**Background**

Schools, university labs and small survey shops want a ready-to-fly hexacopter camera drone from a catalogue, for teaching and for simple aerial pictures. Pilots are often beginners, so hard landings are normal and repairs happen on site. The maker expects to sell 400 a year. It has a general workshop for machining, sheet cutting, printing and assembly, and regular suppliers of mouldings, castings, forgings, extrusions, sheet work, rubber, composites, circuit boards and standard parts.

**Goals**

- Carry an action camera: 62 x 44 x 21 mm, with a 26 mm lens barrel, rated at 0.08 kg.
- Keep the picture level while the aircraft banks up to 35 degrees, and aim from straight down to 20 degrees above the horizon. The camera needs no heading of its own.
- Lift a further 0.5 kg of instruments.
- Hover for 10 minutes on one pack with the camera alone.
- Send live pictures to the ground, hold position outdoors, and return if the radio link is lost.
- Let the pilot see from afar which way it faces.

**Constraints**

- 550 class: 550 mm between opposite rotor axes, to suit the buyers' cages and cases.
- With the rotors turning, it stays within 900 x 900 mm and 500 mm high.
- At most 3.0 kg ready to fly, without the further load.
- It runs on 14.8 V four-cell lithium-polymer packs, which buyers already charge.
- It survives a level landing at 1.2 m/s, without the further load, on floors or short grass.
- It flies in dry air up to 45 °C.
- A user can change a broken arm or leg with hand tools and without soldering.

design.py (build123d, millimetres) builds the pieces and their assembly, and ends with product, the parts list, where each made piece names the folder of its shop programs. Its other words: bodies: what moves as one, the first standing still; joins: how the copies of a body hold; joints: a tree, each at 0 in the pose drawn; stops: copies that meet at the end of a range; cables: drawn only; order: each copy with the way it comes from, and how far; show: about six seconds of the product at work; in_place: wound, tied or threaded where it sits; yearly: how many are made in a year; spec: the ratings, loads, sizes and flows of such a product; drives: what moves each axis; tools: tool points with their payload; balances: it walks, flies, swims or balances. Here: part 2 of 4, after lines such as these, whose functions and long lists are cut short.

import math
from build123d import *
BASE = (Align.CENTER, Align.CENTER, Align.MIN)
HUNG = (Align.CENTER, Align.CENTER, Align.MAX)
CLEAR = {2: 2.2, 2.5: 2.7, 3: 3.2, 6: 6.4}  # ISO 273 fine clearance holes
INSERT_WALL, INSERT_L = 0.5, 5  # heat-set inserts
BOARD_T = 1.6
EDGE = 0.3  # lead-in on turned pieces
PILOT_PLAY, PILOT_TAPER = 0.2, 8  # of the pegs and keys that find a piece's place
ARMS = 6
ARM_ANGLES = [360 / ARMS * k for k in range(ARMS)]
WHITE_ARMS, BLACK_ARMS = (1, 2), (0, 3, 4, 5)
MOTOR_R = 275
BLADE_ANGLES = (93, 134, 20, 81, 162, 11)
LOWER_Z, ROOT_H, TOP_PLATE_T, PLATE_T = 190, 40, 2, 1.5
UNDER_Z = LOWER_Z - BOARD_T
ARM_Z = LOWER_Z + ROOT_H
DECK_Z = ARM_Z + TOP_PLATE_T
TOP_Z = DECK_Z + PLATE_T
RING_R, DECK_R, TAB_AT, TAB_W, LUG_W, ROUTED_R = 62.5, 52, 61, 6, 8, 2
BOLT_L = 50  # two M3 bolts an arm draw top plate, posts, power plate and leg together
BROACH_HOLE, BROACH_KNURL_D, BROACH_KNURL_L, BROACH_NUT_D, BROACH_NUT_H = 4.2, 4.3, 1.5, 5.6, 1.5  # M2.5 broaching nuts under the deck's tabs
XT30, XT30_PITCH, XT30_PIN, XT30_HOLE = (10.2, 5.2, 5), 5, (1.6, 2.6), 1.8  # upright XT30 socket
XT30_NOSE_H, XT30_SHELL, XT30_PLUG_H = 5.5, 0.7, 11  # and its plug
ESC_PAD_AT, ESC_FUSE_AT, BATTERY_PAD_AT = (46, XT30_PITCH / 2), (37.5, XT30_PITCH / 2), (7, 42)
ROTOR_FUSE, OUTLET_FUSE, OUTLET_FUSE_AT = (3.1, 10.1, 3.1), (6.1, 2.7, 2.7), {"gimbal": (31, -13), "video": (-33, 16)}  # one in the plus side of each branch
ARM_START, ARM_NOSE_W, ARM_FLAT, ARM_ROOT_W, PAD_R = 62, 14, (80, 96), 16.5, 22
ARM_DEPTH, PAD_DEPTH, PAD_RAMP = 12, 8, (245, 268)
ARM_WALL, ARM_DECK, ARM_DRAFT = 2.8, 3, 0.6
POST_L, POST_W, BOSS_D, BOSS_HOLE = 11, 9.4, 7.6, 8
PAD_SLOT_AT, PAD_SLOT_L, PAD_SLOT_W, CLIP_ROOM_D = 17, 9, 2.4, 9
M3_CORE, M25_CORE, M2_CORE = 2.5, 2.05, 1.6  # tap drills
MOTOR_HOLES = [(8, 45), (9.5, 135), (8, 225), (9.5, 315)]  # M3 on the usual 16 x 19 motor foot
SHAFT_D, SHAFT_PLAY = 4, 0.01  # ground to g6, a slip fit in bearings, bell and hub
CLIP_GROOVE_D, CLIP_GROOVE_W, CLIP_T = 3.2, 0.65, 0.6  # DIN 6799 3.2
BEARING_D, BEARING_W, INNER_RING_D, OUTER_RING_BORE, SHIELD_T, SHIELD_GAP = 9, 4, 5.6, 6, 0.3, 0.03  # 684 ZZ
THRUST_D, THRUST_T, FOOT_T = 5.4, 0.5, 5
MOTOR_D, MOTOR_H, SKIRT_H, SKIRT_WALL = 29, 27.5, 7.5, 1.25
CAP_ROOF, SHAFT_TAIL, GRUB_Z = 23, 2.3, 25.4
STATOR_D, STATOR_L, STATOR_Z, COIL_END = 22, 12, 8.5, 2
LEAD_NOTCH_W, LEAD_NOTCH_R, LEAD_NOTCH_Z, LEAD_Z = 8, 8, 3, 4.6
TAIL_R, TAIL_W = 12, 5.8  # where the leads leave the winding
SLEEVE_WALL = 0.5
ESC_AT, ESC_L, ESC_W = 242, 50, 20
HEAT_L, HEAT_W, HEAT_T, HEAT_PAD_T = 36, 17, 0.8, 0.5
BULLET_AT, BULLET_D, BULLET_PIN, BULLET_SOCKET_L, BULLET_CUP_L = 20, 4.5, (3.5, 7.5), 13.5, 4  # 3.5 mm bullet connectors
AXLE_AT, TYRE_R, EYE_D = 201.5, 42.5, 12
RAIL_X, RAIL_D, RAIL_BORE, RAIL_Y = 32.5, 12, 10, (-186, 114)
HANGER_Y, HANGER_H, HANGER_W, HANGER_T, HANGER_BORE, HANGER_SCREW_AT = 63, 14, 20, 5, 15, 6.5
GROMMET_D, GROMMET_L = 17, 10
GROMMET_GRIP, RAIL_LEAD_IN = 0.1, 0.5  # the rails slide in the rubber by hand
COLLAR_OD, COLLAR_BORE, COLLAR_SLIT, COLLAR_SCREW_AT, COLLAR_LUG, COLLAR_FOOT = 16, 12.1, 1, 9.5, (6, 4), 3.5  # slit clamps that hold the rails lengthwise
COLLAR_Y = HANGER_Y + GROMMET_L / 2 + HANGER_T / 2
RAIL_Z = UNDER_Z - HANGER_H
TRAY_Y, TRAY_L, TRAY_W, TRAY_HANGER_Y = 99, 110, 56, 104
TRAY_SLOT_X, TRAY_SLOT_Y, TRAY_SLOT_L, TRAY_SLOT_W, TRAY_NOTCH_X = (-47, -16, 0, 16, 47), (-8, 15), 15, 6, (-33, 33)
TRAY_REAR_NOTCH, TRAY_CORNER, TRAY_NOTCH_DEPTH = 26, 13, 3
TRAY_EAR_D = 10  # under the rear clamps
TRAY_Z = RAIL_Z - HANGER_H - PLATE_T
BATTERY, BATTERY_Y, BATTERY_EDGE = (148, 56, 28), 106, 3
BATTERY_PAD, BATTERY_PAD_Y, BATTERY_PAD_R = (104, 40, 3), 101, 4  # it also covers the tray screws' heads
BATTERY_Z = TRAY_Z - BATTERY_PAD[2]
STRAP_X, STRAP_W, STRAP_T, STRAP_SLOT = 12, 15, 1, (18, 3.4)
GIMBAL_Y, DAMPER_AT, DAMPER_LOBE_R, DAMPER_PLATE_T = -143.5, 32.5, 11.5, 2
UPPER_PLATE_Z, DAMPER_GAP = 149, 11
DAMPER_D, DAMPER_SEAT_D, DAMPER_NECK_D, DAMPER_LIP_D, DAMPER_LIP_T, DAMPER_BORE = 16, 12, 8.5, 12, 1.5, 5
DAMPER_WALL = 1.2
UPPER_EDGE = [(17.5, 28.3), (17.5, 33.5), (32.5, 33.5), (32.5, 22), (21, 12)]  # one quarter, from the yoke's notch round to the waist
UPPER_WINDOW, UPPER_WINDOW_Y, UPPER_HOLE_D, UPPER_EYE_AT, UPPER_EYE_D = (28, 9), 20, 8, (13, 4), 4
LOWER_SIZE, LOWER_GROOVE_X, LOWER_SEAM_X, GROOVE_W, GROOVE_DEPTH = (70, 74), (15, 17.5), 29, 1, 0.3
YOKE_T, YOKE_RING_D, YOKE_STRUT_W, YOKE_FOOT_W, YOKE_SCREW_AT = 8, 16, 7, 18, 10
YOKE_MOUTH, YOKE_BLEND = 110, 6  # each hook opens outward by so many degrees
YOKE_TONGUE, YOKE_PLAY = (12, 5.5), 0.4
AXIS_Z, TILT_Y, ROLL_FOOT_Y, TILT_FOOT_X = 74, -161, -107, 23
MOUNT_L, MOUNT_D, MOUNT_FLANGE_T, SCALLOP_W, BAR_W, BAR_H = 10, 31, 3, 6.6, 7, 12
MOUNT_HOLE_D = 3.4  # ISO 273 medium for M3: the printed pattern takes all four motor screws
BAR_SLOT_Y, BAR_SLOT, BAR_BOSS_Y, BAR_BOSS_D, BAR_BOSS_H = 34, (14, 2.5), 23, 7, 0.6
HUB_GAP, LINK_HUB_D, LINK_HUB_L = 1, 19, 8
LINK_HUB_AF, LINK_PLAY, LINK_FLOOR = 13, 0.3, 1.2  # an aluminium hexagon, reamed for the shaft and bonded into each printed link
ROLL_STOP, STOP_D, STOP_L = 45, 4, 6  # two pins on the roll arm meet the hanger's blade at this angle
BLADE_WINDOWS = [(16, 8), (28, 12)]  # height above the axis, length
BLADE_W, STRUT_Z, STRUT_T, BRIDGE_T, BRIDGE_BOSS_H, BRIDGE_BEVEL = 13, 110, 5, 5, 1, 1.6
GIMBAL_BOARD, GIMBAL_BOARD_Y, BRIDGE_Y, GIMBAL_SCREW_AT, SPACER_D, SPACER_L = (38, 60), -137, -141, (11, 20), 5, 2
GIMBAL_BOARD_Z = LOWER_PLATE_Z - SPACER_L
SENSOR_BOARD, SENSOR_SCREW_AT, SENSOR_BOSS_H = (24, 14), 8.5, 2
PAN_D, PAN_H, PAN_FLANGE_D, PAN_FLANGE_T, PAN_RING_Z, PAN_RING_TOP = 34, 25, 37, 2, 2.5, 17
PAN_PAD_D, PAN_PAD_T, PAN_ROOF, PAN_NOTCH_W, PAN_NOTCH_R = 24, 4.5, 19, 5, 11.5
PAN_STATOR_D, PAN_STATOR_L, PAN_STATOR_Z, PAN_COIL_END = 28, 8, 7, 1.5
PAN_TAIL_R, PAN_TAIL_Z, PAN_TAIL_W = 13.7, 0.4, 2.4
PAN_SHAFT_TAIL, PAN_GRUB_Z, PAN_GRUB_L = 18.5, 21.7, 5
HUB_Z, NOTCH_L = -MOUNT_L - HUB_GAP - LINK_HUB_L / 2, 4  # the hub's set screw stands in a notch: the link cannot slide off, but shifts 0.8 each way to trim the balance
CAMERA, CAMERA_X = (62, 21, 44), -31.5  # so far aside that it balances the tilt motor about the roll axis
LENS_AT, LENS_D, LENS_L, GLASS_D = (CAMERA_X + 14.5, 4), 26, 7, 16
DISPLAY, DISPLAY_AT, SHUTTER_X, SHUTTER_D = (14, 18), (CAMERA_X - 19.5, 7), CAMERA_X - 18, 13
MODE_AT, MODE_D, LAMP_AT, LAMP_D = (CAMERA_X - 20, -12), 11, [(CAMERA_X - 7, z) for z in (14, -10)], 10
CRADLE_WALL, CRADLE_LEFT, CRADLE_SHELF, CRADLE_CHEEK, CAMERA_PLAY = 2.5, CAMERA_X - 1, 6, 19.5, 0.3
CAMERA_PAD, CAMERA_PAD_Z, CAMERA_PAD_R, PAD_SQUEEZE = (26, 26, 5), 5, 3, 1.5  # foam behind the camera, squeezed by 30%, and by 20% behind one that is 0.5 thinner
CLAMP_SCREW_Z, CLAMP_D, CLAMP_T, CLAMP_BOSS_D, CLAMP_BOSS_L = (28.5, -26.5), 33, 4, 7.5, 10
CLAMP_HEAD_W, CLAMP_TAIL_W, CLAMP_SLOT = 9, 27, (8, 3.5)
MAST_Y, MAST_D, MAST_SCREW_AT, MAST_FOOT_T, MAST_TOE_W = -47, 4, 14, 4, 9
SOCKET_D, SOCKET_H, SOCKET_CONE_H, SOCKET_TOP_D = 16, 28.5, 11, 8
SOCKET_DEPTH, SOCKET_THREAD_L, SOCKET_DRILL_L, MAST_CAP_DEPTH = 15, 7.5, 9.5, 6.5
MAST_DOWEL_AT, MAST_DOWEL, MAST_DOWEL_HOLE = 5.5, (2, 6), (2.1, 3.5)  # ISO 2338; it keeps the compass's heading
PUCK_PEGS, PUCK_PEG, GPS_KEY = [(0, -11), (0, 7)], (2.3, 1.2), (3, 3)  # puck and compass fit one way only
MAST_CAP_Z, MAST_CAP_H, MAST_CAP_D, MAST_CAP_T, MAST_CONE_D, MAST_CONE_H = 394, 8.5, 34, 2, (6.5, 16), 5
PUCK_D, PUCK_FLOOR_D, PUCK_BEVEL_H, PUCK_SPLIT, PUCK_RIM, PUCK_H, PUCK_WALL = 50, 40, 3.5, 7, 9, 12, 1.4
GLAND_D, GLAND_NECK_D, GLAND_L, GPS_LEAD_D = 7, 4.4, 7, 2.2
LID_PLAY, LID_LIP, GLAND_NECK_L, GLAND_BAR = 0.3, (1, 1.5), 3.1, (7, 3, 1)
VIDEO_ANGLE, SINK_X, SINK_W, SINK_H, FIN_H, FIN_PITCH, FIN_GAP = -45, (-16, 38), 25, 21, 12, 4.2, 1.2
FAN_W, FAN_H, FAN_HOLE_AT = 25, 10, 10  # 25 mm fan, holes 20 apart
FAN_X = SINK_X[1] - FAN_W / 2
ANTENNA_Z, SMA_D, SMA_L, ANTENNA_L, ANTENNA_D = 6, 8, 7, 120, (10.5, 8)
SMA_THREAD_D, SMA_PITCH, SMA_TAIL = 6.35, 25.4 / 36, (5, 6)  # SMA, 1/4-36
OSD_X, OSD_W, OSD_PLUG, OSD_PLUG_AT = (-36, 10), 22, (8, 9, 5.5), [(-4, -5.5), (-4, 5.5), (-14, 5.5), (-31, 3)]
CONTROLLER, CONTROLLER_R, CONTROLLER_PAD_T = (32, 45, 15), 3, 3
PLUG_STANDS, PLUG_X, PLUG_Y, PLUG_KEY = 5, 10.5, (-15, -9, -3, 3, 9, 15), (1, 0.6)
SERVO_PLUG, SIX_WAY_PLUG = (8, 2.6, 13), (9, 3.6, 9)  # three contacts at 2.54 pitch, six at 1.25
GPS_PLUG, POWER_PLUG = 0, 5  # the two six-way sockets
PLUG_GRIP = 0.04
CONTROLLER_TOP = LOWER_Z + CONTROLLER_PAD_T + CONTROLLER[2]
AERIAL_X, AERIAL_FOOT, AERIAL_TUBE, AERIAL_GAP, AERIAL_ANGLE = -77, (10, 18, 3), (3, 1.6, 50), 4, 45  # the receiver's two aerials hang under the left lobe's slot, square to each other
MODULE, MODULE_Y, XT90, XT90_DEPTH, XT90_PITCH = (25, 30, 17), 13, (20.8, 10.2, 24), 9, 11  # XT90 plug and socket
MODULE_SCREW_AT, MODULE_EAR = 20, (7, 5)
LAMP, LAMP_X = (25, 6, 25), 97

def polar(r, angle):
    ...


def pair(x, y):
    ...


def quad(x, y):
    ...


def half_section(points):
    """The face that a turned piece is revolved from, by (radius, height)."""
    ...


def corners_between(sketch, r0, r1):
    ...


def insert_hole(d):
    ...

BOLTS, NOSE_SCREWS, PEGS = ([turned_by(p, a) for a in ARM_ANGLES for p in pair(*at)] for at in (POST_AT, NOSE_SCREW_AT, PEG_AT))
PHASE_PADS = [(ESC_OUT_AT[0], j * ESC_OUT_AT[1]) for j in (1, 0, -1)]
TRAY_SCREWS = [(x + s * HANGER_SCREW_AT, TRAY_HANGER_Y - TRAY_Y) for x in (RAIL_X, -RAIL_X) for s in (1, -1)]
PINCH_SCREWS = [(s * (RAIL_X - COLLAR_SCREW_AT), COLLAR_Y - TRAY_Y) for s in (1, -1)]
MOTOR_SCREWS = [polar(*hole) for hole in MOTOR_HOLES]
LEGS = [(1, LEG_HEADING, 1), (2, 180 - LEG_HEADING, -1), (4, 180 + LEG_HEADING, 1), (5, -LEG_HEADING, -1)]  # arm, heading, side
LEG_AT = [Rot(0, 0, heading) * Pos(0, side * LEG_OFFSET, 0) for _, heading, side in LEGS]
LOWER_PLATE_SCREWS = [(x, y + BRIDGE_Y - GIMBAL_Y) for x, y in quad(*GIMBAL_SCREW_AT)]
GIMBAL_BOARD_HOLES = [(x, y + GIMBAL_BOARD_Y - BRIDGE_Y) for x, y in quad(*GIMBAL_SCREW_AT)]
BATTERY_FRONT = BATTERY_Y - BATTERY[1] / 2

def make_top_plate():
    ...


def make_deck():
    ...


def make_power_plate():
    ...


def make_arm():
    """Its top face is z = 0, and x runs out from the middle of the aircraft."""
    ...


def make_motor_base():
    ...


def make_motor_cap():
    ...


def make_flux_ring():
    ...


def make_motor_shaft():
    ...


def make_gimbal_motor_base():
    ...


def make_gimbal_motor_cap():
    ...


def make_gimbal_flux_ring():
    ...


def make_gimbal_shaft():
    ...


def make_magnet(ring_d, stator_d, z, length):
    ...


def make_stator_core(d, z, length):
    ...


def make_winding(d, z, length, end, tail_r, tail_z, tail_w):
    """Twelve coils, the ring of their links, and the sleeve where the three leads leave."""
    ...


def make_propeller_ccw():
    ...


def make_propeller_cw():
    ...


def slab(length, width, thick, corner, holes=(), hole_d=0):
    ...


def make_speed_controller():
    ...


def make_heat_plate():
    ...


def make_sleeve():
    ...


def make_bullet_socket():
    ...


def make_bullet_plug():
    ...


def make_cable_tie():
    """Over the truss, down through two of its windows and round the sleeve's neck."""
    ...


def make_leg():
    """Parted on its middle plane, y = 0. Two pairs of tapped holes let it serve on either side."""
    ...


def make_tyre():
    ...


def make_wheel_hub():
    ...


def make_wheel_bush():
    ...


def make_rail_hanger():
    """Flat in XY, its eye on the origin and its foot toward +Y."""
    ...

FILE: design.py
def slit_clamp(foot):
    """Flat in XY, its eye on the origin. The pinch screw comes through the foot, on +Y, into the tapped lug beyond the slit."""
    reach, back = COLLAR_SCREW_AT + COLLAR_LUG[0] / 2, -COLLAR_SLIT / 2 - COLLAR_LUG[1]
    with BuildPart() as clamp:
        with BuildSketch():
            Circle(COLLAR_OD / 2)
            with Locations((reach, back)):
                Rectangle(COLLAR_LUG[0], foot - back, align=(Align.MAX, Align.MIN))
            Circle(COLLAR_BORE / 2, mode=Mode.SUBTRACT)
            Rectangle(reach, COLLAR_SLIT, align=(Align.MIN, Align.CENTER), mode=Mode.SUBTRACT)
        extrude(amount=HANGER_T / 2, both=True)
        with Locations(Location((COLLAR_SCREW_AT, 0, 0), (-90, 0, 0))):
            Cylinder(CLEAR[2.5] / 2, foot, align=BASE, mode=Mode.SUBTRACT)
            Cylinder(1.25, -back, align=HUNG, mode=Mode.SUBTRACT)
    return clamp.part


def make_rail_collar():
    return slit_clamp(COLLAR_FOOT)


def make_tray_clamp():
    return slit_clamp(HANGER_H)


def make_grommet():
    bore = (RAIL_D - GROMMET_GRIP) / 2
    side = [(HANGER_BORE / 2, HANGER_T / 2), (GROMMET_D / 2, HANGER_T / 2), (GROMMET_D / 2, HANGER_T / 2 + 0.8), (HANGER_BORE / 2 - 0.3, GROMMET_L / 2), (bore + RAIL_LEAD_IN, GROMMET_L / 2),
            (bore, GROMMET_L / 2 - 2 * RAIL_LEAD_IN)]
    with BuildPart() as grommet:
        revolve(half_section(side + [(r, -z) for r, z in side[::-1]]), Axis.Z)
    return grommet.part


def make_rail():
    with BuildPart() as rail:
        Cylinder(RAIL_D / 2, RAIL_Y[1] - RAIL_Y[0], align=BASE)
        chamfer(rail.edges().filter_by(GeomType.CIRCLE), RAIL_LEAD_IN)
        Hole(RAIL_BORE / 2)
    return rail.part


def make_tube(d, bore, length):
    with BuildPart() as tube:
        Cylinder(d / 2, length, align=BASE)
        if bore:
            Hole(bore / 2)
    return tube.part


def make_battery_tray():
    with BuildPart() as tray:
        with BuildSketch() as outline:
            Rectangle(TRAY_L, TRAY_W)
            with Locations(*quad(TRAY_L / 2, TRAY_W / 2)):
                RectangleRounded(2 * TRAY_CORNER, 2 * TRAY_NOTCH_DEPTH, ROUTED_R, mode=Mode.SUBTRACT)
            with Locations((0, TRAY_W / 2)):
                RectangleRounded(TRAY_REAR_NOTCH, 2 * TRAY_NOTCH_DEPTH, ROUTED_R, mode=Mode.SUBTRACT)
            with Locations(*PINCH_SCREWS):
                Circle(TRAY_EAR_D / 2)
            fillet(outline.vertices().filter_by(lambda v: math.isclose(v.Y, -TRAY_W / 2) and abs(v.X) < RAIL_X), ROUTED_R)
            with Locations(*[(x, y) for x in TRAY_SLOT_X for y in TRAY_SLOT_Y]):
                SlotOverall(TRAY_SLOT_L, TRAY_SLOT_W, rotation=90, mode=Mode.SUBTRACT)
            with Locations(*[(x, y) for x in TRAY_NOTCH_X for y in TRAY_SLOT_Y]):
                Circle(TRAY_SLOT_W / 2 + 1, mode=Mode.SUBTRACT)
            with Locations(*[(x, 0) for x in (TRAY_L / 2, -TRAY_L / 2)]):
                SlotOverall(TRAY_W / 2, TRAY_SLOT_W, rotation=90, mode=Mode.SUBTRACT)
            with Locations(*[(x, BATTERY_FRONT - STRAP_T / 2 - TRAY_Y) for x in (STRAP_X, -STRAP_X)]):
                SlotOverall(STRAP_SLOT[0] + 2, STRAP_SLOT[1], mode=Mode.SUBTRACT)
            with Locations(*TRAY_SCREWS, *PINCH_SCREWS):
                Circle(CLEAR[2.5] / 2, mode=Mode.SUBTRACT)
        extrude(amount=PLATE_T)
    return tray.part


def make_battery_pad():
    return slab(*BATTERY_PAD, BATTERY_PAD_R)


def make_block(size, edge):
    with BuildPart() as block:
        Box(*size, align=BASE)
        fillet(block.edges(), edge)
    return block.part


def make_strap():
    """Round the battery, up through the tray and back over it."""
    y, top, bottom = BATTERY[1] / 2, TRAY_Z + PLATE_T - BATTERY_Z, -BATTERY[2]
    with BuildPart() as strap:
        with BuildSketch(Plane.YZ) as loop:
            Polygon((-y, bottom), (y, bottom), (y, -0.8), (TRAY_Y + TRAY_W / 2 - BATTERY_Y, top), (-y, top), align=None)
            fillet(loop.vertices().group_by(Axis.Y)[0], BATTERY_EDGE)
            inside = loop.sketch_local
            offset(amount=STRAP_T)
            add(inside, mode=Mode.SUBTRACT)
        extrude(amount=STRAP_W / 2, both=True)
    return strap.part


# ---------------------------------------------------------------- gimbal

def make_yoke():
    """A V that hooks over both rails, with a tongue toward +Y under the upper damper plate; z = 0 is that plate's underside."""
    rise, (tongue_w, tongue_t), bore = RAIL_Z - UPPER_PLATE_Z, YOKE_TONGUE, (RAIL_D + YOKE_PLAY) / 2
    eye_side = [(0, YOKE_T / 2), (bore + RAIL_LEAD_IN, YOKE_T / 2), (bore, YOKE_T / 2 - RAIL_LEAD_IN)]
    with BuildPart(mode=Mode.PRIVATE) as seat:
        revolve(half_section(eye_side + [(r, -z) for r, z in eye_side[::-1]]), Axis.Z)
    with BuildPart() as yoke:
        with BuildSketch(Plane.XZ) as side:
            with Locations((0, DAMPER_PLATE_T)):
                Rectangle(YOKE_FOOT_W, YOKE_STRUT_W / 2 + 1, align=(Align.CENTER, Align.MAX))
            for s in (1, -1):
                foot, eye = Vector(s * YOKE_FOOT_W / 2, DAMPER_PLATE_T - 1), Vector(s * RAIL_X, rise)
                SlotCenterPoint((foot + eye) / 2, eye, YOKE_STRUT_W)
                with Locations(eye):
                    Circle(YOKE_RING_D / 2)
                fillet(side.vertices().filter_by(lambda v: math.dist((v.X, v.Y), (eye.X, eye.Y)) < YOKE_RING_D and v.Y < rise - 0.1), YOKE_BLEND)
                with Locations(eye):
                    Polygon((0, 0), *[polar(s * 2 * YOKE_RING_D, a * YOKE_MOUTH / 2) for a in (-1, 1)], align=None, mode=Mode.SUBTRACT)
        extrude(amount=YOKE_T / 2, both=True)
        with Locations(*[Location((s * RAIL_X, 0, rise), (90, 0, 0)) for s in (1, -1)]):
            add(seat.part, mode=Mode.SUBTRACT)
        with BuildSketch():
            RectangleRounded(tongue_w, DAMPER_AT - YOKE_SCREW_AT + YOKE_T / 2 + 1, 3, align=(Align.CENTER, Align.MIN))
        extrude(amount=-tongue_t)
        with Locations((0, DAMPER_AT - YOKE_SCREW_AT)):
            Hole(insert_hole(3))
    return yoke.part


def make_upper_damper_plate():
    with BuildPart() as plate:
        with BuildSketch() as outline:
            half = [(x, -y) for x, y in UPPER_EDGE] + UPPER_EDGE[::-1]
            Polygon(*half, *[(-x, -y) for x, y in half], align=None)
            with Locations(*quad(DAMPER_AT, DAMPER_AT)):
                Circle(DAMPER_LOBE_R)
            fillet([v for v in outline.vertices() if abs(v.X) < DAMPER_AT and not math.isclose(abs(v.Y), DAMPER_AT) and math.dist((abs(v.X), abs(v.Y)), UPPER_EDGE[1]) > 0.01], ROUTED_R)
            with Locations(*quad(DAMPER_AT, DAMPER_AT)):
                Circle(DAMPER_NECK_D / 2, mode=Mode.SUBTRACT)
            with Locations((0, UPPER_WINDOW_Y)):
                RectangleRounded(*UPPER_WINDOW, ROUTED_R, mode=Mode.SUBTRACT)
            Circle(UPPER_HOLE_D / 2, mode=Mode.SUBTRACT)
            with Locations(UPPER_EYE_AT, (-UPPER_EYE_AT[0], UPPER_EYE_AT[1])):
                Circle(UPPER_EYE_D / 2, mode=Mode.SUBTRACT)
            with Locations(*pair(0, YOKE_SCREW_AT)):
                Circle(CLEAR[3] / 2, mode=Mode.SUBTRACT)
        extrude(amount=DAMPER_PLATE_T)
    return plate.part


LOWER_GROOVES = ([((s * x, y * (LOWER_SIZE[1] / 2 - 11)), (s * x, y * (LOWER_SIZE[1] / 2 + 1))) for x in LOWER_GROOVE_X for s in (1, -1) for y in (1, -1)]
                 + [pair(s * LOWER_SEAM_X, DAMPER_AT - DAMPER_LOBE_R) for s in (1, -1)])


def make_lower_damper_plate():
    with BuildPart() as plate:
        with BuildSketch() as outline:
            Rectangle(*LOWER_SIZE)
            with Locations(*quad(DAMPER_AT, DAMPER_AT)):
                Circle(DAMPER_LOBE_R)
            fillet([v for v in outline.vertices() if abs(abs(v.X) - LOWER_SIZE[0] / 2) < 0.01 or abs(abs(v.Y) - LOWER_SIZE[1] / 2) < 0.01], ROUTED_R)
            with Locations(*quad(DAMPER_AT, DAMPER_AT)):
                Circle(DAMPER_NECK_D / 2, mode=Mode.SUBTRACT)
            with Locations(*LOWER_PLATE_SCREWS):
                Circle(CLEAR[2.5] / 2, mode=Mode.SUBTRACT)
        extrude(amount=DAMPER_PLATE_T)
        with BuildSketch(Plane.XY.offset(DAMPER_PLATE_T)):
            for a, b in LOWER_GROOVES:
                SlotCenterPoint((Vector(a) + Vector(b)) / 2, b, GROOVE_W)
        extrude(amount=-GROOVE_DEPTH, mode=Mode.SUBTRACT)
    return plate.part


def make_damper():
    seat, neck = DAMPER_GAP / 2, DAMPER_GAP / 2 + DAMPER_PLATE_T
    side = [(DAMPER_SEAT_D / 2, seat), (DAMPER_NECK_D / 2, seat), (DAMPER_NECK_D / 2, neck), (DAMPER_LIP_D / 2, neck), (DAMPER_LIP_D / 2, neck + 0.6), (DAMPER_NECK_D / 2, neck + DAMPER_LIP_T),
            (DAMPER_BORE / 2, neck + DAMPER_LIP_T), (DAMPER_BORE / 2, seat - DAMPER_WALL), (DAMPER_SEAT_D / 2 - DAMPER_WALL / 2, seat - DAMPER_WALL)]
    with BuildPart() as damper:
        with BuildSketch(Plane.XZ):
            with BuildLine():
                for s in (1, -1):
                    Polyline([(r, s * z) for r, z in side])
                ThreePointArc(side[0], (DAMPER_D / 2, 0), (DAMPER_SEAT_D / 2, -seat))
                ThreePointArc(side[-1], (DAMPER_D / 2 - DAMPER_WALL, 0), (side[-1][0], -side[-1][1]))
            make_face()
        revolve(axis=Axis.Z)
    return damper.part


# The three gimbal links and the camera are built about the point where the roll and tilt axes meet.
ROLL_FOOT = Location((0, ROLL_FOOT_Y - TILT_Y, 0), (-90, 0, 0)) * Rot(0, 0, 90)
TILT_FOOT = Location((TILT_FOOT_X, 0, 0), (0, 90, 0)) * Rot(0, 0, -90)
ROLL_BELL, TILT_BELL = ROLL_FOOT * Rot(0, 0, -90), TILT_FOOT
SET_INSERT_L = 4


def make_link_hub():
    """In the frame of the motor's bell, about its own middle; the set screw comes from +Y."""
    with BuildPart() as hub:
        with BuildSketch():
            RegularPolygon(LINK_HUB_AF / 2, 6, major_radius=False)
            Circle(SHAFT_D / 2, mode=Mode.SUBTRACT)
        extrude(amount=LINK_HUB_L / 2, both=True)
        chamfer(hub.edges().filter_by(GeomType.CIRCLE).sort_by(Axis.Z)[-1], EDGE)
        with Locations(Rot(-90, 0, 0)):
            Cylinder(1.5, LINK_HUB_AF, align=BASE, mode=Mode.SUBTRACT)
    return hub.part


def shaft_socket():
    """The pocket for a link's hub and the way for its set screw, in the frame of the motor's bell."""
    with BuildPart(mode=Mode.PRIVATE) as socket:
        with BuildSketch(Plane.XY.offset(HUB_Z)):
            RegularPolygon((LINK_HUB_AF + LINK_PLAY) / 2, 6, major_radius=False)
        extrude(amount=LINK_HUB_L / 2, both=True)
        with BuildSketch(Plane.XY.offset(HUB_Z + LINK_HUB_L / 2)):  # lead-in
            RegularPolygon((LINK_HUB_AF + LINK_PLAY) / 2 + EDGE, 6, major_radius=False)
        extrude(amount=-2 * EDGE, taper=45)
        with Locations((0, 0, HUB_Z - LINK_HUB_L / 2)):
            Cylinder(SHAFT_D / 2 + 1, LINK_FLOOR, align=HUNG)
        with Locations(Location((0, 0, HUB_Z), (-90, 0, 0))):
            Cylinder(CLEAR[3] / 2 + LINK_PLAY, LINK_HUB_D, align=BASE)
    return socket.part


def make_gimbal_hanger():
    y, socket = ROLL_FOOT_Y - TILT_Y + HUB_Z, shaft_socket()
    board, middle = GIMBAL_BOARD_Z - BOARD_T - AXIS_Z, BRIDGE_Y - TILT_Y
    bridge = board - BRIDGE_BOSS_H - BRIDGE_T
    posts = [(x, middle + v) for x, v in quad(*GIMBAL_SCREW_AT)]
    with BuildPart() as hanger:
        with BuildSketch(Plane.XY.offset(bridge)):  # two bridges, bevelled beneath to let the camera roll past
            with Locations(*[(0, middle + v) for _, v in pair(*GIMBAL_SCREW_AT)]):
                SlotCenterToCenter(2 * GIMBAL_SCREW_AT[0], BOSS_D)
        extrude(amount=BRIDGE_T)
        chamfer(hanger.edges().group_by(Axis.Z)[0], BRIDGE_BEVEL)
        with BuildSketch(Plane.XZ.offset(-y)):
            Rectangle(BLADE_W, bridge + BRIDGE_T / 2, align=(Align.CENTER, Align.MIN))
        extrude(amount=LINK_HUB_L / 2, both=True)
        with BuildSketch(Plane.XZ.offset(-y - LINK_HUB_L / 2)):
            Circle(LINK_HUB_D / 2)
        extrude(amount=LINK_HUB_L + LINK_FLOOR)
        with BuildSketch(Plane.YZ):  # strut to the front bridge
            a, b = Vector(y, STRUT_Z - AXIS_Z), Vector(middle - GIMBAL_SCREW_AT[1], bridge + BRIDGE_T / 2 - 0.6)
            SlotCenterPoint((a + b) / 2, b, STRUT_T)
        extrude(amount=BLADE_W / 2 - 2, both=True)
        with BuildSketch(Plane.YZ):  # lightening windows in the blade
            for z, length in BLADE_WINDOWS:
                with Locations((y, z)):
                    SlotOverall(length, LINK_HUB_L / 2, rotation=90)
        extrude(amount=BLADE_W, both=True, mode=Mode.SUBTRACT)
        with Locations(*[(*p, board) for p in posts]):
            Cylinder(BOSS_D / 2 - 0.5, BRIDGE_BOSS_H, align=HUNG)
            Hole(insert_hole(2.5))
        add(ROLL_BELL * socket, mode=Mode.SUBTRACT)
    return hanger.part


def motor_mount():
    """A flange and a scalloped barrel under a gimbal motor's foot."""
    with BuildPart(mode=Mode.PRIVATE) as mount:
        revolve(half_section([(0, 0), (PAN_FLANGE_D / 2, 0), (PAN_FLANGE_D / 2, -MOUNT_FLANGE_T + 1), (MOUNT_D / 2, -MOUNT_FLANGE_T - 1), (MOUNT_D / 2, 1 - MOUNT_L), (MOUNT_D / 2 - 1, -MOUNT_L), (0, -MOUNT_L)]), Axis.Z)
    with BuildPart(mode=Mode.PRIVATE) as rooms:
        Cylinder(CLIP_ROOM_D / 2 - 0.5, MOUNT_FLANGE_T, align=HUNG)
        Cylinder(SHAFT_D / 2 + 1, MOUNT_L, align=HUNG)
        with Locations(*MOTOR_SCREWS):
            Cylinder(MOUNT_HOLE_D / 2, MOUNT_L, align=HUNG)
        with BuildSketch(Plane.XY.offset(-MOUNT_FLANGE_T - 0.5)):
            for r, angle in MOTOR_HOLES:
                SlotCenterPoint(polar(r + MOUNT_L / 2, angle), polar(r, angle), SCALLOP_W)
        extrude(amount=-MOUNT_L)
    return mount.part, rooms.part


def make_roll_arm():
    mount, rooms = motor_mount()
    back = ROLL_FOOT_Y - TILT_Y - MOUNT_FLANGE_T
    with BuildPart() as arm:
        with BuildSketch() as bar:
            Polygon((TILT_FOOT_X - BAR_W, MOUNT_D / 2 - 3), (TILT_FOOT_X, MOUNT_D / 2 - 3), (TILT_FOOT_X, back), (MOUNT_D / 2 - 3, back), (MOUNT_D / 2 - 3, back - BAR_W), (TILT_FOOT_X - BAR_W, back - BAR_W), align=None)
            fillet(bar.vertices().group_by(Axis.X)[-1].sort_by(Axis.Y)[-1], BAR_W)
        extrude(amount=BAR_H / 2, both=True)
        chamfer(arm.faces().filter_by(Plane.XY).edges(), 0.8)
        with BuildSketch():
            with Locations((TILT_FOOT_X - BAR_W / 2, BAR_SLOT_Y)):
                SlotOverall(*BAR_SLOT, rotation=90)
        extrude(amount=BAR_H, both=True, mode=Mode.SUBTRACT)
        with BuildSketch(Plane.YZ.offset(TILT_FOOT_X)):
            with Locations((BAR_BOSS_Y, 0)):
                Circle(BAR_BOSS_D / 2)
                Circle(BAR_BOSS_D / 4, mode=Mode.SUBTRACT)
        extrude(amount=BAR_BOSS_H)
        for foot in (ROLL_FOOT, TILT_FOOT):
            add(foot * mount)
            add(foot * rooms, mode=Mode.SUBTRACT)
        with BuildSketch(Plane.XZ.offset(MOUNT_L + TILT_Y - ROLL_FOOT_Y)):  # stop pins
            with PolarLocations((BLADE_W + STOP_D) / 2 / math.cos(math.radians(ROLL_STOP)), 2):
                Circle(STOP_D / 2)
        extrude(amount=STOP_L)
    return arm.part


CAMERA_BACK, CAMERA_TOP, CAMERA_SIDE = CAMERA[1] / 2, CAMERA[2] / 2, CAMERA_X + CAMERA[0] / 2
PAD_SEAT = CAMERA_BACK + CAMERA_PAD[2] - PAD_SQUEEZE
CRADLE_BACK = PAD_SEAT + CRADLE_WALL
CLAMP_SEAT = CRADLE_BACK - 5
CLAMP_SCREWS = [(LENS_AT[0], z) for z in CLAMP_SCREW_Z]
SENSOR_SCREWS = [(LENS_AT[0] + s * SENSOR_SCREW_AT, 0) for s in (1, -1)]


def make_cradle():
    socket, room_h = shaft_socket(), 2 * (CAMERA_TOP + CAMERA_PLAY)
    hub_end = TILT_FOOT_X + HUB_Z + LINK_HUB_L / 2
    with BuildPart() as cradle:
        with BuildSketch(Plane.XZ.offset(-CRADLE_BACK)):  # back and the two shelves, with the clamp's bosses
            with Locations((CRADLE_LEFT, 0)):
                RectangleRounded(CAMERA_SIDE + CRADLE_WALL - CRADLE_LEFT, room_h + 2 * CRADLE_WALL, 2, align=(Align.MIN, Align.CENTER))
            for x, z in CLAMP_SCREWS:
                SlotCenterPoint((x, 0.8 * z), (x, z), CLAMP_BOSS_D)
        extrude(amount=CRADLE_BACK - CAMERA_BACK + CRADLE_SHELF)
        with BuildSketch(Plane.XZ.offset(-CRADLE_BACK)):  # the bosses meet the clamp's, so that the screws come tight and the pad sets the grip
            with Locations(*CLAMP_SCREWS):
                Circle(CLAMP_BOSS_D / 2 - 0.5)
        extrude(amount=CRADLE_BACK + CAMERA_BACK + CLAMP_T - CLAMP_BOSS_L)
        with BuildSketch(Plane.YZ.offset(CAMERA_SIDE)):  # cheek
            Polygon((CRADLE_BACK, -CAMERA_TOP), (CRADLE_BACK, CAMERA_TOP), (CAMERA_BACK - CRADLE_SHELF, CAMERA_TOP), (CRADLE_BACK - CRADLE_CHEEK, LINK_HUB_D / 3), (CRADLE_BACK - CRADLE_CHEEK, -LINK_HUB_D / 3),
                    (CAMERA_BACK - CRADLE_SHELF, -CAMERA_TOP), align=None)
        extrude(amount=CRADLE_WALL)
        with BuildSketch(Plane.YZ.offset(CAMERA_SIDE)):
            Circle(LINK_HUB_D / 2)
        extrude(amount=hub_end - CAMERA_SIDE)
        with Locations((CAMERA_SIDE, PAD_SEAT, 0)):
            Box(CAMERA[0], 2 * PAD_SEAT, room_h, align=(Align.MAX, Align.MAX, Align.CENTER), mode=Mode.SUBTRACT)
        with Locations(*[Location((x, CLAMP_SEAT, z), (-90, 0, 0)) for x, z in CLAMP_SCREWS]):
            Cylinder(CLEAR[2.5] / 2, 2 * CAMERA[1], mode=Mode.SUBTRACT)
            Cylinder(2.5, CAMERA[1], align=BASE, mode=Mode.SUBTRACT)
        with Locations(*[Location((x, CRADLE_BACK + SENSOR_BOSS_H, z), (-90, 0, 0)) for x, z in SENSOR_SCREWS]):
            Cylinder(3, SENSOR_BOSS_H, align=HUNG)
            Cylinder(insert_hole(2), SENSOR_BOSS_H + CRADLE_WALL, align=HUNG, mode=Mode.SUBTRACT)
        with BuildSketch(Plane.XZ.offset(-CRADLE_BACK)):  # window for the camera's rear socket
            with Locations((LENS_AT[0], -14)):
                SlotOverall(18, 7)
        extrude(amount=CRADLE_WALL, mode=Mode.SUBTRACT)
        add(TILT_BELL * socket, mode=Mode.SUBTRACT)
    return cradle.part


def make_lens_clamp():
    face = Plane.XZ.offset(CAMERA_BACK + CLAMP_T)
    x, z = LENS_AT
    with BuildPart() as clamp:
        with BuildSketch(face):
            with Locations(LENS_AT):
                Circle(CLAMP_D / 2)
            with Locations(*CLAMP_SCREWS):
                Circle(CLAMP_BOSS_D / 2)
            tip, end = CLAMP_BOSS_D / 2 - 0.2, CLAMP_SCREW_Z[1]
            Polygon((x + CLAMP_TAIL_W / 2, z - CLAMP_D / 4), (x - CLAMP_TAIL_W / 2, z - CLAMP_D / 4), (x - tip, end), (x + tip, end), align=None)
            with Locations(LENS_AT):
                Rectangle(CLAMP_HEAD_W, CLAMP_SCREW_Z[0] - z, align=(Align.CENTER, Align.MIN))
            with Locations(LENS_AT):
                Circle(LENS_D / 2 + CAMERA_PLAY, mode=Mode.SUBTRACT)
            with Locations((x, z - CLAMP_D / 2 - CLAMP_SLOT[1])):
                SlotOverall(*CLAMP_SLOT, rotation=90, mode=Mode.SUBTRACT)
        extrude(amount=-CLAMP_T)
        with BuildSketch(face):
            with Locations(*CLAMP_SCREWS):
                Circle(CLAMP_BOSS_D / 2)
        extrude(amount=-CLAMP_BOSS_L)
        with Locations(*[Location((u, CLAMP_BOSS_L - CLAMP_T - CAMERA_BACK, v), (-90, 0, 0)) for u, v in CLAMP_SCREWS]):
            Cylinder(insert_hole(2.5), BOSS_HOLE, align=HUNG, mode=Mode.SUBTRACT)
    return clamp.part


def make_camera_pad():
    return slab(*CAMERA_PAD, CAMERA_PAD_R)


def make_camera():
    front = Plane.XZ.offset(CAMERA_BACK)
    with BuildPart() as camera:
        with Locations((CAMERA_X, 0, 0)):
            Box(*CAMERA)
        fillet(camera.edges().filter_by(Axis.Y), 2.5)
        with BuildSketch(front):
            with Locations(DISPLAY_AT):
                RectangleRounded(*DISPLAY, 1)
            with Locations(*LAMP_AT):
                SlotOverall(LAMP_D + 4, LAMP_D, rotation=90)
        extrude(amount=-0.6, mode=Mode.SUBTRACT)
        with BuildSketch(front):
            with Locations(MODE_AT):
                Circle(MODE_D / 2)
        extrude(amount=0.8, taper=20)
        with Locations((SHUTTER_X, -2, CAMERA_TOP)):
            Cone(SHUTTER_D / 2, SHUTTER_D / 2 - 0.8, 1, align=BASE)
    return camera.part


def make_lens_barrel():
    with BuildPart() as barrel:
        revolve(half_section([(0, 0), (LENS_D / 2, 0), (LENS_D / 2, LENS_L - 1), (LENS_D / 2 - 1, LENS_L), (GLASS_D / 2, LENS_L), (GLASS_D / 2, LENS_L - 1), (0, LENS_L - 1)]), Axis.Z)
    return barrel.part


def make_lens_glass():
    with BuildPart() as glass:
        with BuildSketch(Plane.XZ):
            with BuildLine():
                Polyline((0, LENS_L + 1.5), (0, LENS_L - 1), (GLASS_D / 2, LENS_L - 1), (GLASS_D / 2, LENS_L))
                TangentArc((0, LENS_L + 1.5), (GLASS_D / 2, LENS_L), tangent=(1, 0))
            make_face()
        revolve(axis=Axis.Z)
    return glass.part


def make_gimbal_board():
    return slab(*GIMBAL_BOARD, BOARD_T, 2, GIMBAL_BOARD_HOLES, CLEAR[2.5])


def make_sensor_board():
    return slab(*SENSOR_BOARD, BOARD_T, 1, [(SENSOR_SCREW_AT, 0), (-SENSOR_SCREW_AT, 0)], CLEAR[2])


# ---------------------------------------------------------------- GPS mast

SINK_HEAD_D = 6.7  # ISO 10642 M3


def make_mast_foot():
    with BuildPart() as foot:
        with BuildSketch() as cross:
            with PolarLocations(0, 2, angular_range=180):
                SlotCenterToCenter(2 * MAST_SCREW_AT, MAST_TOE_W)
            fillet(corners_between(cross, 0, MAST_TOE_W), SOCKET_D / 3)
            Circle(CLEAR[3] / 2, mode=Mode.SUBTRACT)
            with PolarLocations(MAST_SCREW_AT, 4):
                Circle(CLEAR[2.5] / 2, mode=Mode.SUBTRACT)
            with Locations((0, MAST_DOWEL_AT)):
                Circle(MAST_DOWEL[0] / 2, mode=Mode.SUBTRACT)
        extrude(amount=MAST_FOOT_T)
        Cone(SINK_HEAD_D / 2 + 0.1, 0, SINK_HEAD_D / 2 + 0.1, align=BASE, mode=Mode.SUBTRACT)
    return foot.part


MAST_BORE = MAST_D + 0.1

def make_mast_socket():
    r = SOCKET_D / 2
    with BuildPart() as socket:
        revolve(half_section([(0, 0), (r - EDGE, 0), (r, EDGE), (r, SOCKET_H - SOCKET_CONE_H), (SOCKET_TOP_D / 2, SOCKET_H), (0, SOCKET_H)]), Axis.Z)
        with Locations((0, 0, SOCKET_H)):
            Cylinder(MAST_BORE / 2, SOCKET_DEPTH, align=HUNG, mode=Mode.SUBTRACT)
        Cylinder(1.5, SOCKET_THREAD_L, align=BASE, mode=Mode.SUBTRACT)
        Cylinder(M3_CORE / 2, SOCKET_DRILL_L, align=BASE, mode=Mode.SUBTRACT)
        with Locations((0, MAST_DOWEL_AT)):
            Cylinder(MAST_DOWEL_HOLE[0] / 2, MAST_DOWEL_HOLE[1], align=BASE, mode=Mode.SUBTRACT)
    return socket.part


PUCK_PEG_HOLE, GPS_R = [size + PILOT_PLAY for size in PUCK_PEG], PUCK_FLOOR_D / 2 - 1
MAST_CAP_OUTSIDE = [(MAST_CONE_D[0] / 2, 0), (MAST_CONE_D[1] / 2, MAST_CONE_H), (MAST_CAP_D / 2, MAST_CAP_H - MAST_CAP_T)]


def make_mast_cap():
    with BuildPart() as cap:
        revolve(half_section([(0, 0), *MAST_CAP_OUTSIDE, (MAST_CAP_D / 2, MAST_CAP_H), (0, MAST_CAP_H)]), Axis.Z)
        Cylinder(MAST_BORE / 2, MAST_CAP_DEPTH, align=BASE, mode=Mode.SUBTRACT)
        with Locations(*[(*p, MAST_CAP_H) for p in PUCK_PEGS]):
            Cylinder(PUCK_PEG_HOLE[0] / 2, PUCK_PEG_HOLE[1], align=HUNG, mode=Mode.SUBTRACT)
    return cap.part


def make_puck_base():
    r, w = PUCK_D / 2, PUCK_WALL
    with BuildPart() as base:
        revolve(half_section([(0, 0), (PUCK_FLOOR_D / 2, 0), (r, PUCK_BEVEL_H), (r, PUCK_SPLIT), (r - w, PUCK_SPLIT), (r - w, PUCK_BEVEL_H + 0.7), (PUCK_FLOOR_D / 2 - 0.4, w), (0, w)]), Axis.Z)
        with Locations(Location((0, -r, PUCK_SPLIT), (90, 0, 0))):
            Cylinder(GLAND_NECK_D / 2, 4 * w, mode=Mode.SUBTRACT)
        with BuildSketch():
            with Locations(*PUCK_PEGS):
                Circle(PUCK_PEG[0] / 2)
        extrude(amount=-PUCK_PEG[1], taper=PILOT_TAPER)
        with Locations((0, GPS_R, w)):
            Box(*[size - 2 * PILOT_PLAY for size in GPS_KEY], BOARD_T, align=BASE)
    return base.part


def make_puck_lid():
    r, w = PUCK_D / 2, PUCK_WALL
    lip, inner, foot = r - w - LID_PLAY, r - w - LID_PLAY - LID_LIP[0], PUCK_SPLIT - LID_LIP[1]
    with BuildPart() as lid:
        with BuildSketch(Plane.XZ):
            with BuildLine():
                Polyline((r, PUCK_RIM + 0.6), (r, PUCK_SPLIT), (lip, PUCK_SPLIT), (lip, foot), (inner, foot), (inner, PUCK_RIM - 0.2))
                TangentArc((0, PUCK_H), (r, PUCK_RIM + 0.6), tangent=(1, 0))
                TangentArc((0, PUCK_H - w), (inner, PUCK_RIM - 0.2), tangent=(1, 0))
                Line((0, PUCK_H), (0, PUCK_H - w))
            make_face()
        revolve(axis=Axis.Z)
        with Locations(Location((0, -r, PUCK_SPLIT), (90, 0, 0))):
            Cylinder(GLAND_NECK_D / 2, 6 * w, mode=Mode.SUBTRACT)
    return lid.part


def make_gland():
    with BuildPart() as gland:
        revolve(half_section([(0, -GLAND_NECK_L), (GLAND_NECK_D / 2, -GLAND_NECK_L), (GLAND_NECK_D / 2, 0), (GLAND_D / 2, 0), (GLAND_D / 2, 3), (GLAND_NECK_D / 2 - 0.4, GLAND_L), (0, GLAND_L)]), Axis.Z)
        with Locations((0, 0, -GLAND_NECK_L)):  # the bar behind the puck's wall takes the pull on the lead
            Box(*GLAND_BAR, align=HUNG)
        Hole(GPS_LEAD_D / 2)
    return gland.part


def make_gps_module():
    with BuildPart() as module:
        Cylinder(GPS_R, BOARD_T, align=BASE)
        with Locations((0, GPS_R)):
            Box(*GPS_KEY, BOARD_T, align=BASE, mode=Mode.SUBTRACT)
        Box(25, 25, 2 * BOARD_T + 3.8, align=BASE)  # patch antenna
    return module.part


# ---------------------------------------------------------------- bought electronics

FAN_SCREWS = [(FAN_X + x, y) for x, y in quad(FAN_HOLE_AT, FAN_HOLE_AT)]


def make_video_transmitter():
    length = SINK_X[1] - SINK_X[0]
    with BuildPart() as unit:
        with Locations((sum(SINK_X) / 2, 0)):
            Box(length, SINK_W, SINK_H, align=BASE)
        with BuildSketch(Plane.XY.offset(SINK_H)):
            with Locations((sum(SINK_X) / 2, 0)):
                with GridLocations(FIN_PITCH, 0, 12, 1):
                    Rectangle(FIN_GAP, SINK_W)
                with GridLocations(0, FIN_PITCH, 1, 4):
                    Rectangle(length, FIN_GAP)
            with Locations(*FAN_SCREWS):
                Rectangle(4.6, 4.6, mode=Mode.SUBTRACT)
        extrude(amount=-FIN_H + 2, mode=Mode.SUBTRACT)
        with Locations(*[(*p, SINK_H) for p in FAN_SCREWS]):
            Cylinder(1.25, 6, align=HUNG, mode=Mode.SUBTRACT)
        with Locations(Location((SINK_X[1], 0, ANTENNA_Z), (0, 90, 0))):
            Cylinder(SMA_THREAD_D / 2, SMA_L - 1, align=BASE)
    return unit.part


def make_sma_nut():
    with BuildPart() as nut:
        Cylinder(SMA_D / 2, SMA_L, align=BASE)
        Cylinder(SMA_TAIL[0] / 2, SMA_L + SMA_TAIL[1], align=BASE)
        Cylinder(SMA_THREAD_D / 2, SMA_L - 1, align=BASE, mode=Mode.SUBTRACT)
    return nut.part


def make_antenna():
    tip = ANTENNA_D[1] / 2
    with BuildPart() as antenna:
        Cone(ANTENNA_D[0] / 2, tip, ANTENNA_L, align=BASE)
        fillet(antenna.edges().sort_by(Axis.Z)[-1], tip - 0.5)
        Cylinder((SMA_TAIL[0] - PLUG_GRIP) / 2, SMA_TAIL[1], align=BASE, mode=Mode.SUBTRACT)
    return antenna.part


def make_fan():
    with BuildPart() as fan:
        with BuildSketch():
            RectangleRounded(FAN_W, FAN_W, 1)
            Circle(FAN_W / 2 - 1, mode=Mode.SUBTRACT)
            with Locations(*quad(FAN_HOLE_AT, FAN_HOLE_AT)):
                Circle(CLEAR[2.5] / 2, mode=Mode.SUBTRACT)
        extrude(amount=FAN_H)
        with PolarLocations(0, 2, angular_range=180):
            Box(FAN_W - 1, 1.5, 1, align=BASE)
        Cylinder(7, FAN_H - 0.5, align=BASE)
        with PolarLocations(8.6, 7):
            with Locations(Location((0, 0, 6), (55, 0, 0))):
                Box(4.4, 0.7, 7.5)
    return fan.part


def make_osd_board():
    with BuildPart() as board:
        with Locations((sum(OSD_X) / 2, 0)):
            Box(OSD_X[1] - OSD_X[0], OSD_W, BOARD_T, align=BASE)
        with Locations((-21, -4, BOARD_T), (5.5, 0, BOARD_T)):
            Box(7, 9, 1.4, align=BASE)
    return board.part


PLUGS = [(x, y) for x in (PLUG_X, -PLUG_X) for y in PLUG_Y]
SIX_WAY_AT = [PLUGS[GPS_PLUG], PLUGS[POWER_PLUG]]
SERVO_AT = [p for p in PLUGS if p not in SIX_WAY_AT]
PLUG_TOP = CONTROLLER_TOP + PLUG_STANDS


def make_keyed_plug(size, less=0):
    """Hung from its top face, with a rib along one side."""
    with BuildPart(mode=Mode.PRIVATE) as plug:
        with BuildSketch():
            Rectangle(size[0] - less, size[1] - less)
            with Locations((size[0] / 4, size[1] / 2)):
                Rectangle(PLUG_KEY[0], 2 * PLUG_KEY[1])
        extrude(amount=-size[2])
    return plug.part


def make_flight_controller():
    sockets = [(places, make_keyed_plug(size, PLUG_GRIP)) for places, size in ((SERVO_AT, SERVO_PLUG), (SIX_WAY_AT, SIX_WAY_PLUG))]
    with BuildPart() as unit:
        Box(*CONTROLLER, align=BASE)
        fillet(unit.edges().filter_by(Axis.Z), CONTROLLER_R)
        for places, socket in sockets:
            with Locations(*[(*p, CONTROLLER[2] + PLUG_STANDS) for p in places]):
                add(socket, mode=Mode.SUBTRACT)
    return unit.part


def make_controller_pad():
    return slab(*CONTROLLER[:2], CONTROLLER_PAD_T, CONTROLLER_R)


def make_plug(size):
    with BuildPart() as plug:
        Box(*size, align=BASE)
    return plug.part


def make_power_module():
    with BuildPart() as unit:
        Box(*MODULE, align=BASE)
        fillet(unit.edges().filter_by(Axis.Y), 2)
        with BuildSketch(Plane.XY.offset(MODULE[2])):  # tapped ears
            SlotCenterToCenter(2 * MODULE_SCREW_AT, MODULE_EAR[0])
            with PolarLocations(MODULE_SCREW_AT, 2):
                Circle(1.25, mode=Mode.SUBTRACT)
        extrude(amount=-MODULE_EAR[1])
        Box(XT90[0] - PLUG_GRIP, XT90[1] - PLUG_GRIP, XT90_DEPTH, align=BASE, mode=Mode.SUBTRACT)
    return unit.part


def xt30_outline(inset):
    """Bevelled at the minus end, toward -Y."""
    w, t = XT30[0] / 2 - inset, XT30[1] / 2 - inset
    return Face(Wire.make_polygon([(-t, w), (-t, t / 2 - w), (-t / 2, -w), (t / 2, -w), (t, t / 2 - w), (t, w)]))


def make_arm_socket():
    with BuildPart() as socket:
        extrude(xt30_outline(0), XT30[2])
        extrude(xt30_outline(XT30_SHELL), XT30[2] + XT30_NOSE_H)
        with Locations(*pair(0, XT30_PITCH / 2)):
            Cylinder(XT30_PIN[0] / 2, XT30_PIN[1], align=HUNG)
    return socket.part


def make_arm_plug():
    with BuildPart() as plug:
        extrude(xt30_outline(0), XT30_PLUG_H)
        extrude(xt30_outline(XT30_SHELL + PLUG_GRIP / 2), XT30_NOSE_H, mode=Mode.SUBTRACT)
    return plug.part


def aerial_way(s):
    """The mouth of one tube, at the mount's top face, and the heading down it."""
    return Vector(0, s * AERIAL_GAP / 2), Vector(0, *polar(1, -90 + s * AERIAL_ANGLE))


def make_aerial_mount():
    with BuildPart() as mount:
        Box(*AERIAL_FOOT, align=HUNG)
        for d, mode in ((AERIAL_TUBE[0], Mode.ADD), (AERIAL_TUBE[1], Mode.SUBTRACT)):
            for mouth, heading in map(aerial_way, (1, -1)):
                with BuildSketch(Plane(mouth + heading * (AERIAL_TUBE[0] / 2 + 0.5 if mode == Mode.ADD else -1), z_dir=heading)):
                    Circle(d / 2)
                extrude(amount=AERIAL_TUBE[2], mode=mode)
    return mount.part


# ---------------------------------------------------------------- standard parts

KEY = {2: 1.5, 2.5: 2, 3: 2.5, 6: 4}


def hex_socket(d, top, depth, across=None):
    with BuildSketch(Plane.XY.offset(top), mode=Mode.PRIVATE) as socket:
        RegularPolygon((across or KEY[d]) / 2, 6, major_radius=False)
    return Solid.extrude(socket.sketch.face(), (0, 0, -depth))


def make_cap_screw(d, length):
    head = {2: 3.8, 2.5: 4.5, 3: 5.5}[d] / 2
    socket = hex_socket(d, d, 0.55 * d)
    with BuildPart() as screw:
        revolve(half_section([(0, -length), (d / 2, -length), (d / 2, 0), (head, 0), (head, 0.9 * d), (head - 0.1 * d, d), (0, d)]), Axis.Z)
        add(socket, mode=Mode.SUBTRACT)
    return screw.part


def make_button_screw(d, length):
    head, high, key = {2.5: (4.7, 1.4, 1.5), 3: (5.7, 1.65, 2), 6: (10.5, 3.3, 4)}[d]
    socket = hex_socket(d, high, 0.6 * high, key)
    with BuildPart() as screw:
        with BuildSketch(Plane.XZ):
            with BuildLine():
                Polyline((0.62 * key, high), (0, high), (0, -length), (d / 2, -length), (d / 2, 0), (head / 2, 0), (head / 2, 0.15 * high))
                RadiusArc((head / 2, 0.15 * high), (0.62 * key, high), -0.7 * head)
            make_face()
        revolve(axis=Axis.Z)
        add(socket, mode=Mode.SUBTRACT)
    return screw.part


def make_countersunk_screw(d, length):
    with BuildPart() as screw:
        revolve(half_section([(0, -length), (d / 2, -length), (d / 2, (d - SINK_HEAD_D) / 2), (SINK_HEAD_D / 2, 0), (0, 0)]), Axis.Z)
    return screw.part


def make_set_screw(d, length):
    socket = hex_socket(d, 0, 0.4 * length, d / 2)
    with BuildPart() as screw:
        revolve(half_section([(0, -length), (0.38 * d, -length), (d / 2, 0.12 * d - length), (d / 2, 0), (0, 0)]), Axis.Z)
        add(socket, mode=Mode.SUBTRACT)
    return screw.part


def make_nut(d, across, high):
    with BuildPart() as nut:
        with BuildSketch():
            RegularPolygon(across / 2, 6, major_radius=False)
            Circle(d / 2, mode=Mode.SUBTRACT)
        extrude(amount=high)
    return nut.part


def make_lock_nut(d, across, high, overall):
    with BuildPart() as nut:
        add(make_nut(d, across, high))
        revolve(half_section([(d / 2, high), (0.47 * across, high), (0.4 * across, overall), (d / 2, overall)]), Axis.Z)
    return nut.part


def make_broaching_nut():
    with BuildPart() as nut:
        Cylinder(BROACH_NUT_D / 2, BROACH_NUT_H, align=HUNG)
        Cylinder(BROACH_KNURL_D / 2, BROACH_KNURL_L, align=BASE)
        Hole(1.25)
    return nut.part


def make_insert(d, length):
    with BuildPart() as insert:
        Cylinder(insert_hole(d), length, align=HUNG)
        Hole(d / 2)
    return insert.part


def make_outer_ring():
    with BuildPart() as ring:
        Cylinder(BEARING_D / 2, BEARING_W, align=BASE)
        Hole(INNER_RING_D / 2 + SHIELD_GAP)
        with Locations((0, 0, SHIELD_T)):
            Cylinder(OUTER_RING_BORE / 2, BEARING_W - 2 * SHIELD_T, align=BASE, mode=Mode.SUBTRACT)
    return ring.part


def make_inner_ring():
    """With its row of balls, which the outer ring holds."""
    with BuildPart() as ring:
        Cylinder(INNER_RING_D / 2, BEARING_W, align=BASE)
        with Locations((0, 0, SHIELD_T + SHIELD_GAP)):
            Cylinder(OUTER_RING_BORE / 2 - SHIELD_GAP, BEARING_W - 2 * (SHIELD_T + SHIELD_GAP), align=BASE)
        Hole(SHAFT_D / 2)
    return ring.part


def make_clip():
    with BuildPart() as clip:
        with BuildSketch():
            Circle(3.5)
            Circle(CLIP_GROOVE_D / 2, mode=Mode.SUBTRACT)
            Polygon((0, -1.35), (4, -1.35 - 0.4), (4, 1.35 + 0.4), (0, 1.35), align=None, mode=Mode.SUBTRACT)
        extrude(amount=CLIP_T)
    return clip.part


# ---------------------------------------------------------------- where things stand

FLIP, ALONG_Y, ALONG_X = Rot(180, 0, 0), Rot(-90, 0, 0), Rot(0, 90, 0)
ARM_AT = [Rot(0, 0, a) * Pos(0, 0, ARM_Z) for a in ARM_ANGLES]
MOTOR_AT = [at * Pos(MOTOR_R, 0, 0) for at in ARM_AT]
BELL_AT = [at * Rot(0, 0, blade - a) for at, blade, a in zip(MOTOR_AT, BLADE_ANGLES, ARM_ANGLES)]
SLEEVE_AT = [at * Pos(ESC_AT, 0, -ARM_DEPTH) for at in ARM_AT]
ESC_Z = -SLEEVE_WALL - HEAT_T - HEAT_PAD_T
BULLET_X, BULLET_Z = BULLET_AT + BULLET_SOCKET_L, ESC_Z - BOARD_T - BULLET_D / 2
BULLETS = [at * Pos(BULLET_X, y, BULLET_Z) * ALONG_X for at in SLEEVE_AT for _, y in PHASE_PADS]
AXLE = [at * Location((AXLE_AT, 0, TYRE_R), (90 * side, 0, 0)) for at, (_, _, side) in zip(LEG_AT, LEGS)]
HANGER_AT = [Location((x, y, RAIL_Z), (90, 0, 0)) for x, y in quad(RAIL_X, HANGER_Y)] + [Location((x, TRAY_HANGER_Y, RAIL_Z), (-90, 0, 0)) for x in (RAIL_X, -RAIL_X)]
CLAMP_AT, COLLAR_AT = ([Pos(s * RAIL_X, y, RAIL_Z) * Rot(0, 0, 90 + 90 * s) * ALONG_Y for s in (1, -1)] for y in (COLLAR_Y, -COLLAR_Y))
XT30_AT = [Rot(0, 0, a) * Pos(ESC_PAD_AT[0], 0, LOWER_Z) for a in ARM_ANGLES]
LEGLESS_ARMS = [k for k in range(ARMS) if k not in [arm for arm, _, _ in LEGS]]
PIVOT = Pos(0, TILT_Y, AXIS_Z)
PAN_FOOT, PAN_BELL = [PIVOT * ROLL_FOOT, PIVOT * TILT_FOOT], [PIVOT * ROLL_BELL, PIVOT * TILT_BELL]
FEET, BELLS = MOTOR_AT + PAN_FOOT, BELL_AT + PAN_BELL
ROOFS = [CAP_ROOF] * ARMS + [PAN_ROOF] * 2
VIDEO = Pos(0, 0, TOP_Z) * Rot(0, 0, VIDEO_ANGLE)
LENS = PIVOT * Location((LENS_AT[0], -CAMERA_BACK, LENS_AT[1]), (90, 0, 0))
MAST_FOOT_Z = TOP_Z + MAST_FOOT_T
MAST_Z = MAST_FOOT_Z + SOCKET_H - SOCKET_DEPTH
MODULE_Z = UNDER_Z - MODULE[2]
SENSOR_AT = PIVOT * Pos(LENS_AT[0], CRADLE_BACK + SENSOR_BOSS_H, 0) * ALONG_Y
LAMP_AT_ARM = ARM_AT[1] * Location((LAMP_X, ARM_ROOT_W, 0), (-ARM_DRAFT, 0, 0)) * Pos(0, LAMP[1] / 2, -LAMP[2] - 0.3)


if __name__ == "__main__":
    arm, leg, tyre, hub, bush = make_arm(), make_leg(), make_tyre(), make_wheel_hub(), make_wheel_bush()
    base, cap, ring, shaft = make_motor_base(), make_motor_cap(), make_flux_ring(), make_motor_shaft()
    core, winding = make_stator_core(STATOR_D, STATOR_Z, STATOR_L), make_winding(STATOR_D, STATOR_Z, STATOR_L, COIL_END, TAIL_R, LEAD_Z - 1, TAIL_W)
    magnet, pan_magnet = make_magnet(MOTOR_D, STATOR_D, STATOR_Z, STATOR_L), make_magnet(PAN_D, PAN_STATOR_D, PAN_STATOR_Z, PAN_STATOR_L)
    pan_base, pan_cap, pan_ring, pan_shaft = make_gimbal_motor_base(), make_gimbal_motor_cap(), make_gimbal_flux_ring(), make_gimbal_shaft()
    pan_core, pan_winding = make_stator_core(PAN_STATOR_D, PAN_STATOR_Z, PAN_STATOR_L), make_winding(PAN_STATOR_D, PAN_STATOR_Z, PAN_STATOR_L, PAN_COIL_END, PAN_TAIL_R, PAN_TAIL_Z, PAN_TAIL_W)
    inner_ring, outer_ring = make_inner_ring(), make_outer_ring()
    thrust, clip = make_tube(THRUST_D, SHAFT_D + 0.1, THRUST_T), make_clip()
    prop_cw, prop_ccw = make_propeller_cw(), make_propeller_ccw()
    esc, heat_plate, heat_pad, sleeve = make_speed_controller(), make_heat_plate(), slab(HEAT_L, HEAT_W, HEAT_PAD_T, 1), make_sleeve()
    bullet_socket, bullet_plug, tie = make_bullet_socket(), make_bullet_plug(), make_cable_tie()
    hanger, grommet, rail, strap = make_rail_hanger(), make_grommet(), make_rail(), make_strap()
    collar, tray_clamp, link_hub, arm_socket, arm_plug = make_rail_collar(), make_tray_clamp(), make_link_hub(), make_arm_socket(), make_arm_plug()
    yoke, damper, spacer = make_yoke(), make_damper(), make_tube(SPACER_D, CLEAR[2.5], SPACER_L)
    plug, six_way_plug = make_keyed_plug(SERVO_PLUG), make_keyed_plug(SIX_WAY_PLUG)
    rotor_fuse = make_block(ROTOR_FUSE, 0.3)
    osd_plug, lamp_window = make_plug(OSD_PLUG), slab(LAMP_D, LAMP_D + 4, 0.6, LAMP_D / 2 - 0.05)
    m25x6, m25x8, m25x10, m25x20, m3x8, m2x5 = (make_cap_screw(*size) for size in ((2.5, 6), (2.5, 8), (2.5, 10), (2.5, 20), (3, 8), (2, 5)))
    prop_screw, low_screw, fan_screw, board_screw, axle_screw = (make_button_screw(*size) for size in ((3, 8), (2.5, 6), (2.5, 14), (2.5, 10), (6, 40)))
    grub2, grub3, nut25, nut6 = make_set_screw(2, 3), make_set_screw(3, PAN_GRUB_L), make_nut(2.5, 5, 2), make_lock_nut(6, 10, 5.2, 7)
    bolt, nut3, broaching_nut = make_cap_screw(3, BOLT_L), make_lock_nut(3, 5.5, 2.4, 4), make_broaching_nut()
    insert25, insert3, insert2, yoke_screw = make_insert(2.5, INSERT_L), make_insert(3, SET_INSERT_L), make_insert(2, 3), make_cap_screw(3, 6)

    assembly = Compound(children=[
        Pos(0, 0, UNDER_Z) * make_power_plate(),  # Power plate-1
        Pos(0, 0, ARM_Z) * make_top_plate(),  # Top plate-1
        Pos(0, 0, DECK_Z) * make_deck(),  # Deck-1
        *[ARM_AT[k] * arm for k in BLACK_ARMS],  # Black arm
        *[ARM_AT[k] * arm for k in WHITE_ARMS],  # White arm
        *[Pos(*p, ARM_Z) * insert25 for p in NOSE_SCREWS],  # Insert M2.5
        *[Pos(*p, DECK_Z) * m25x6 for p in NOSE_SCREWS],  # Frame screw
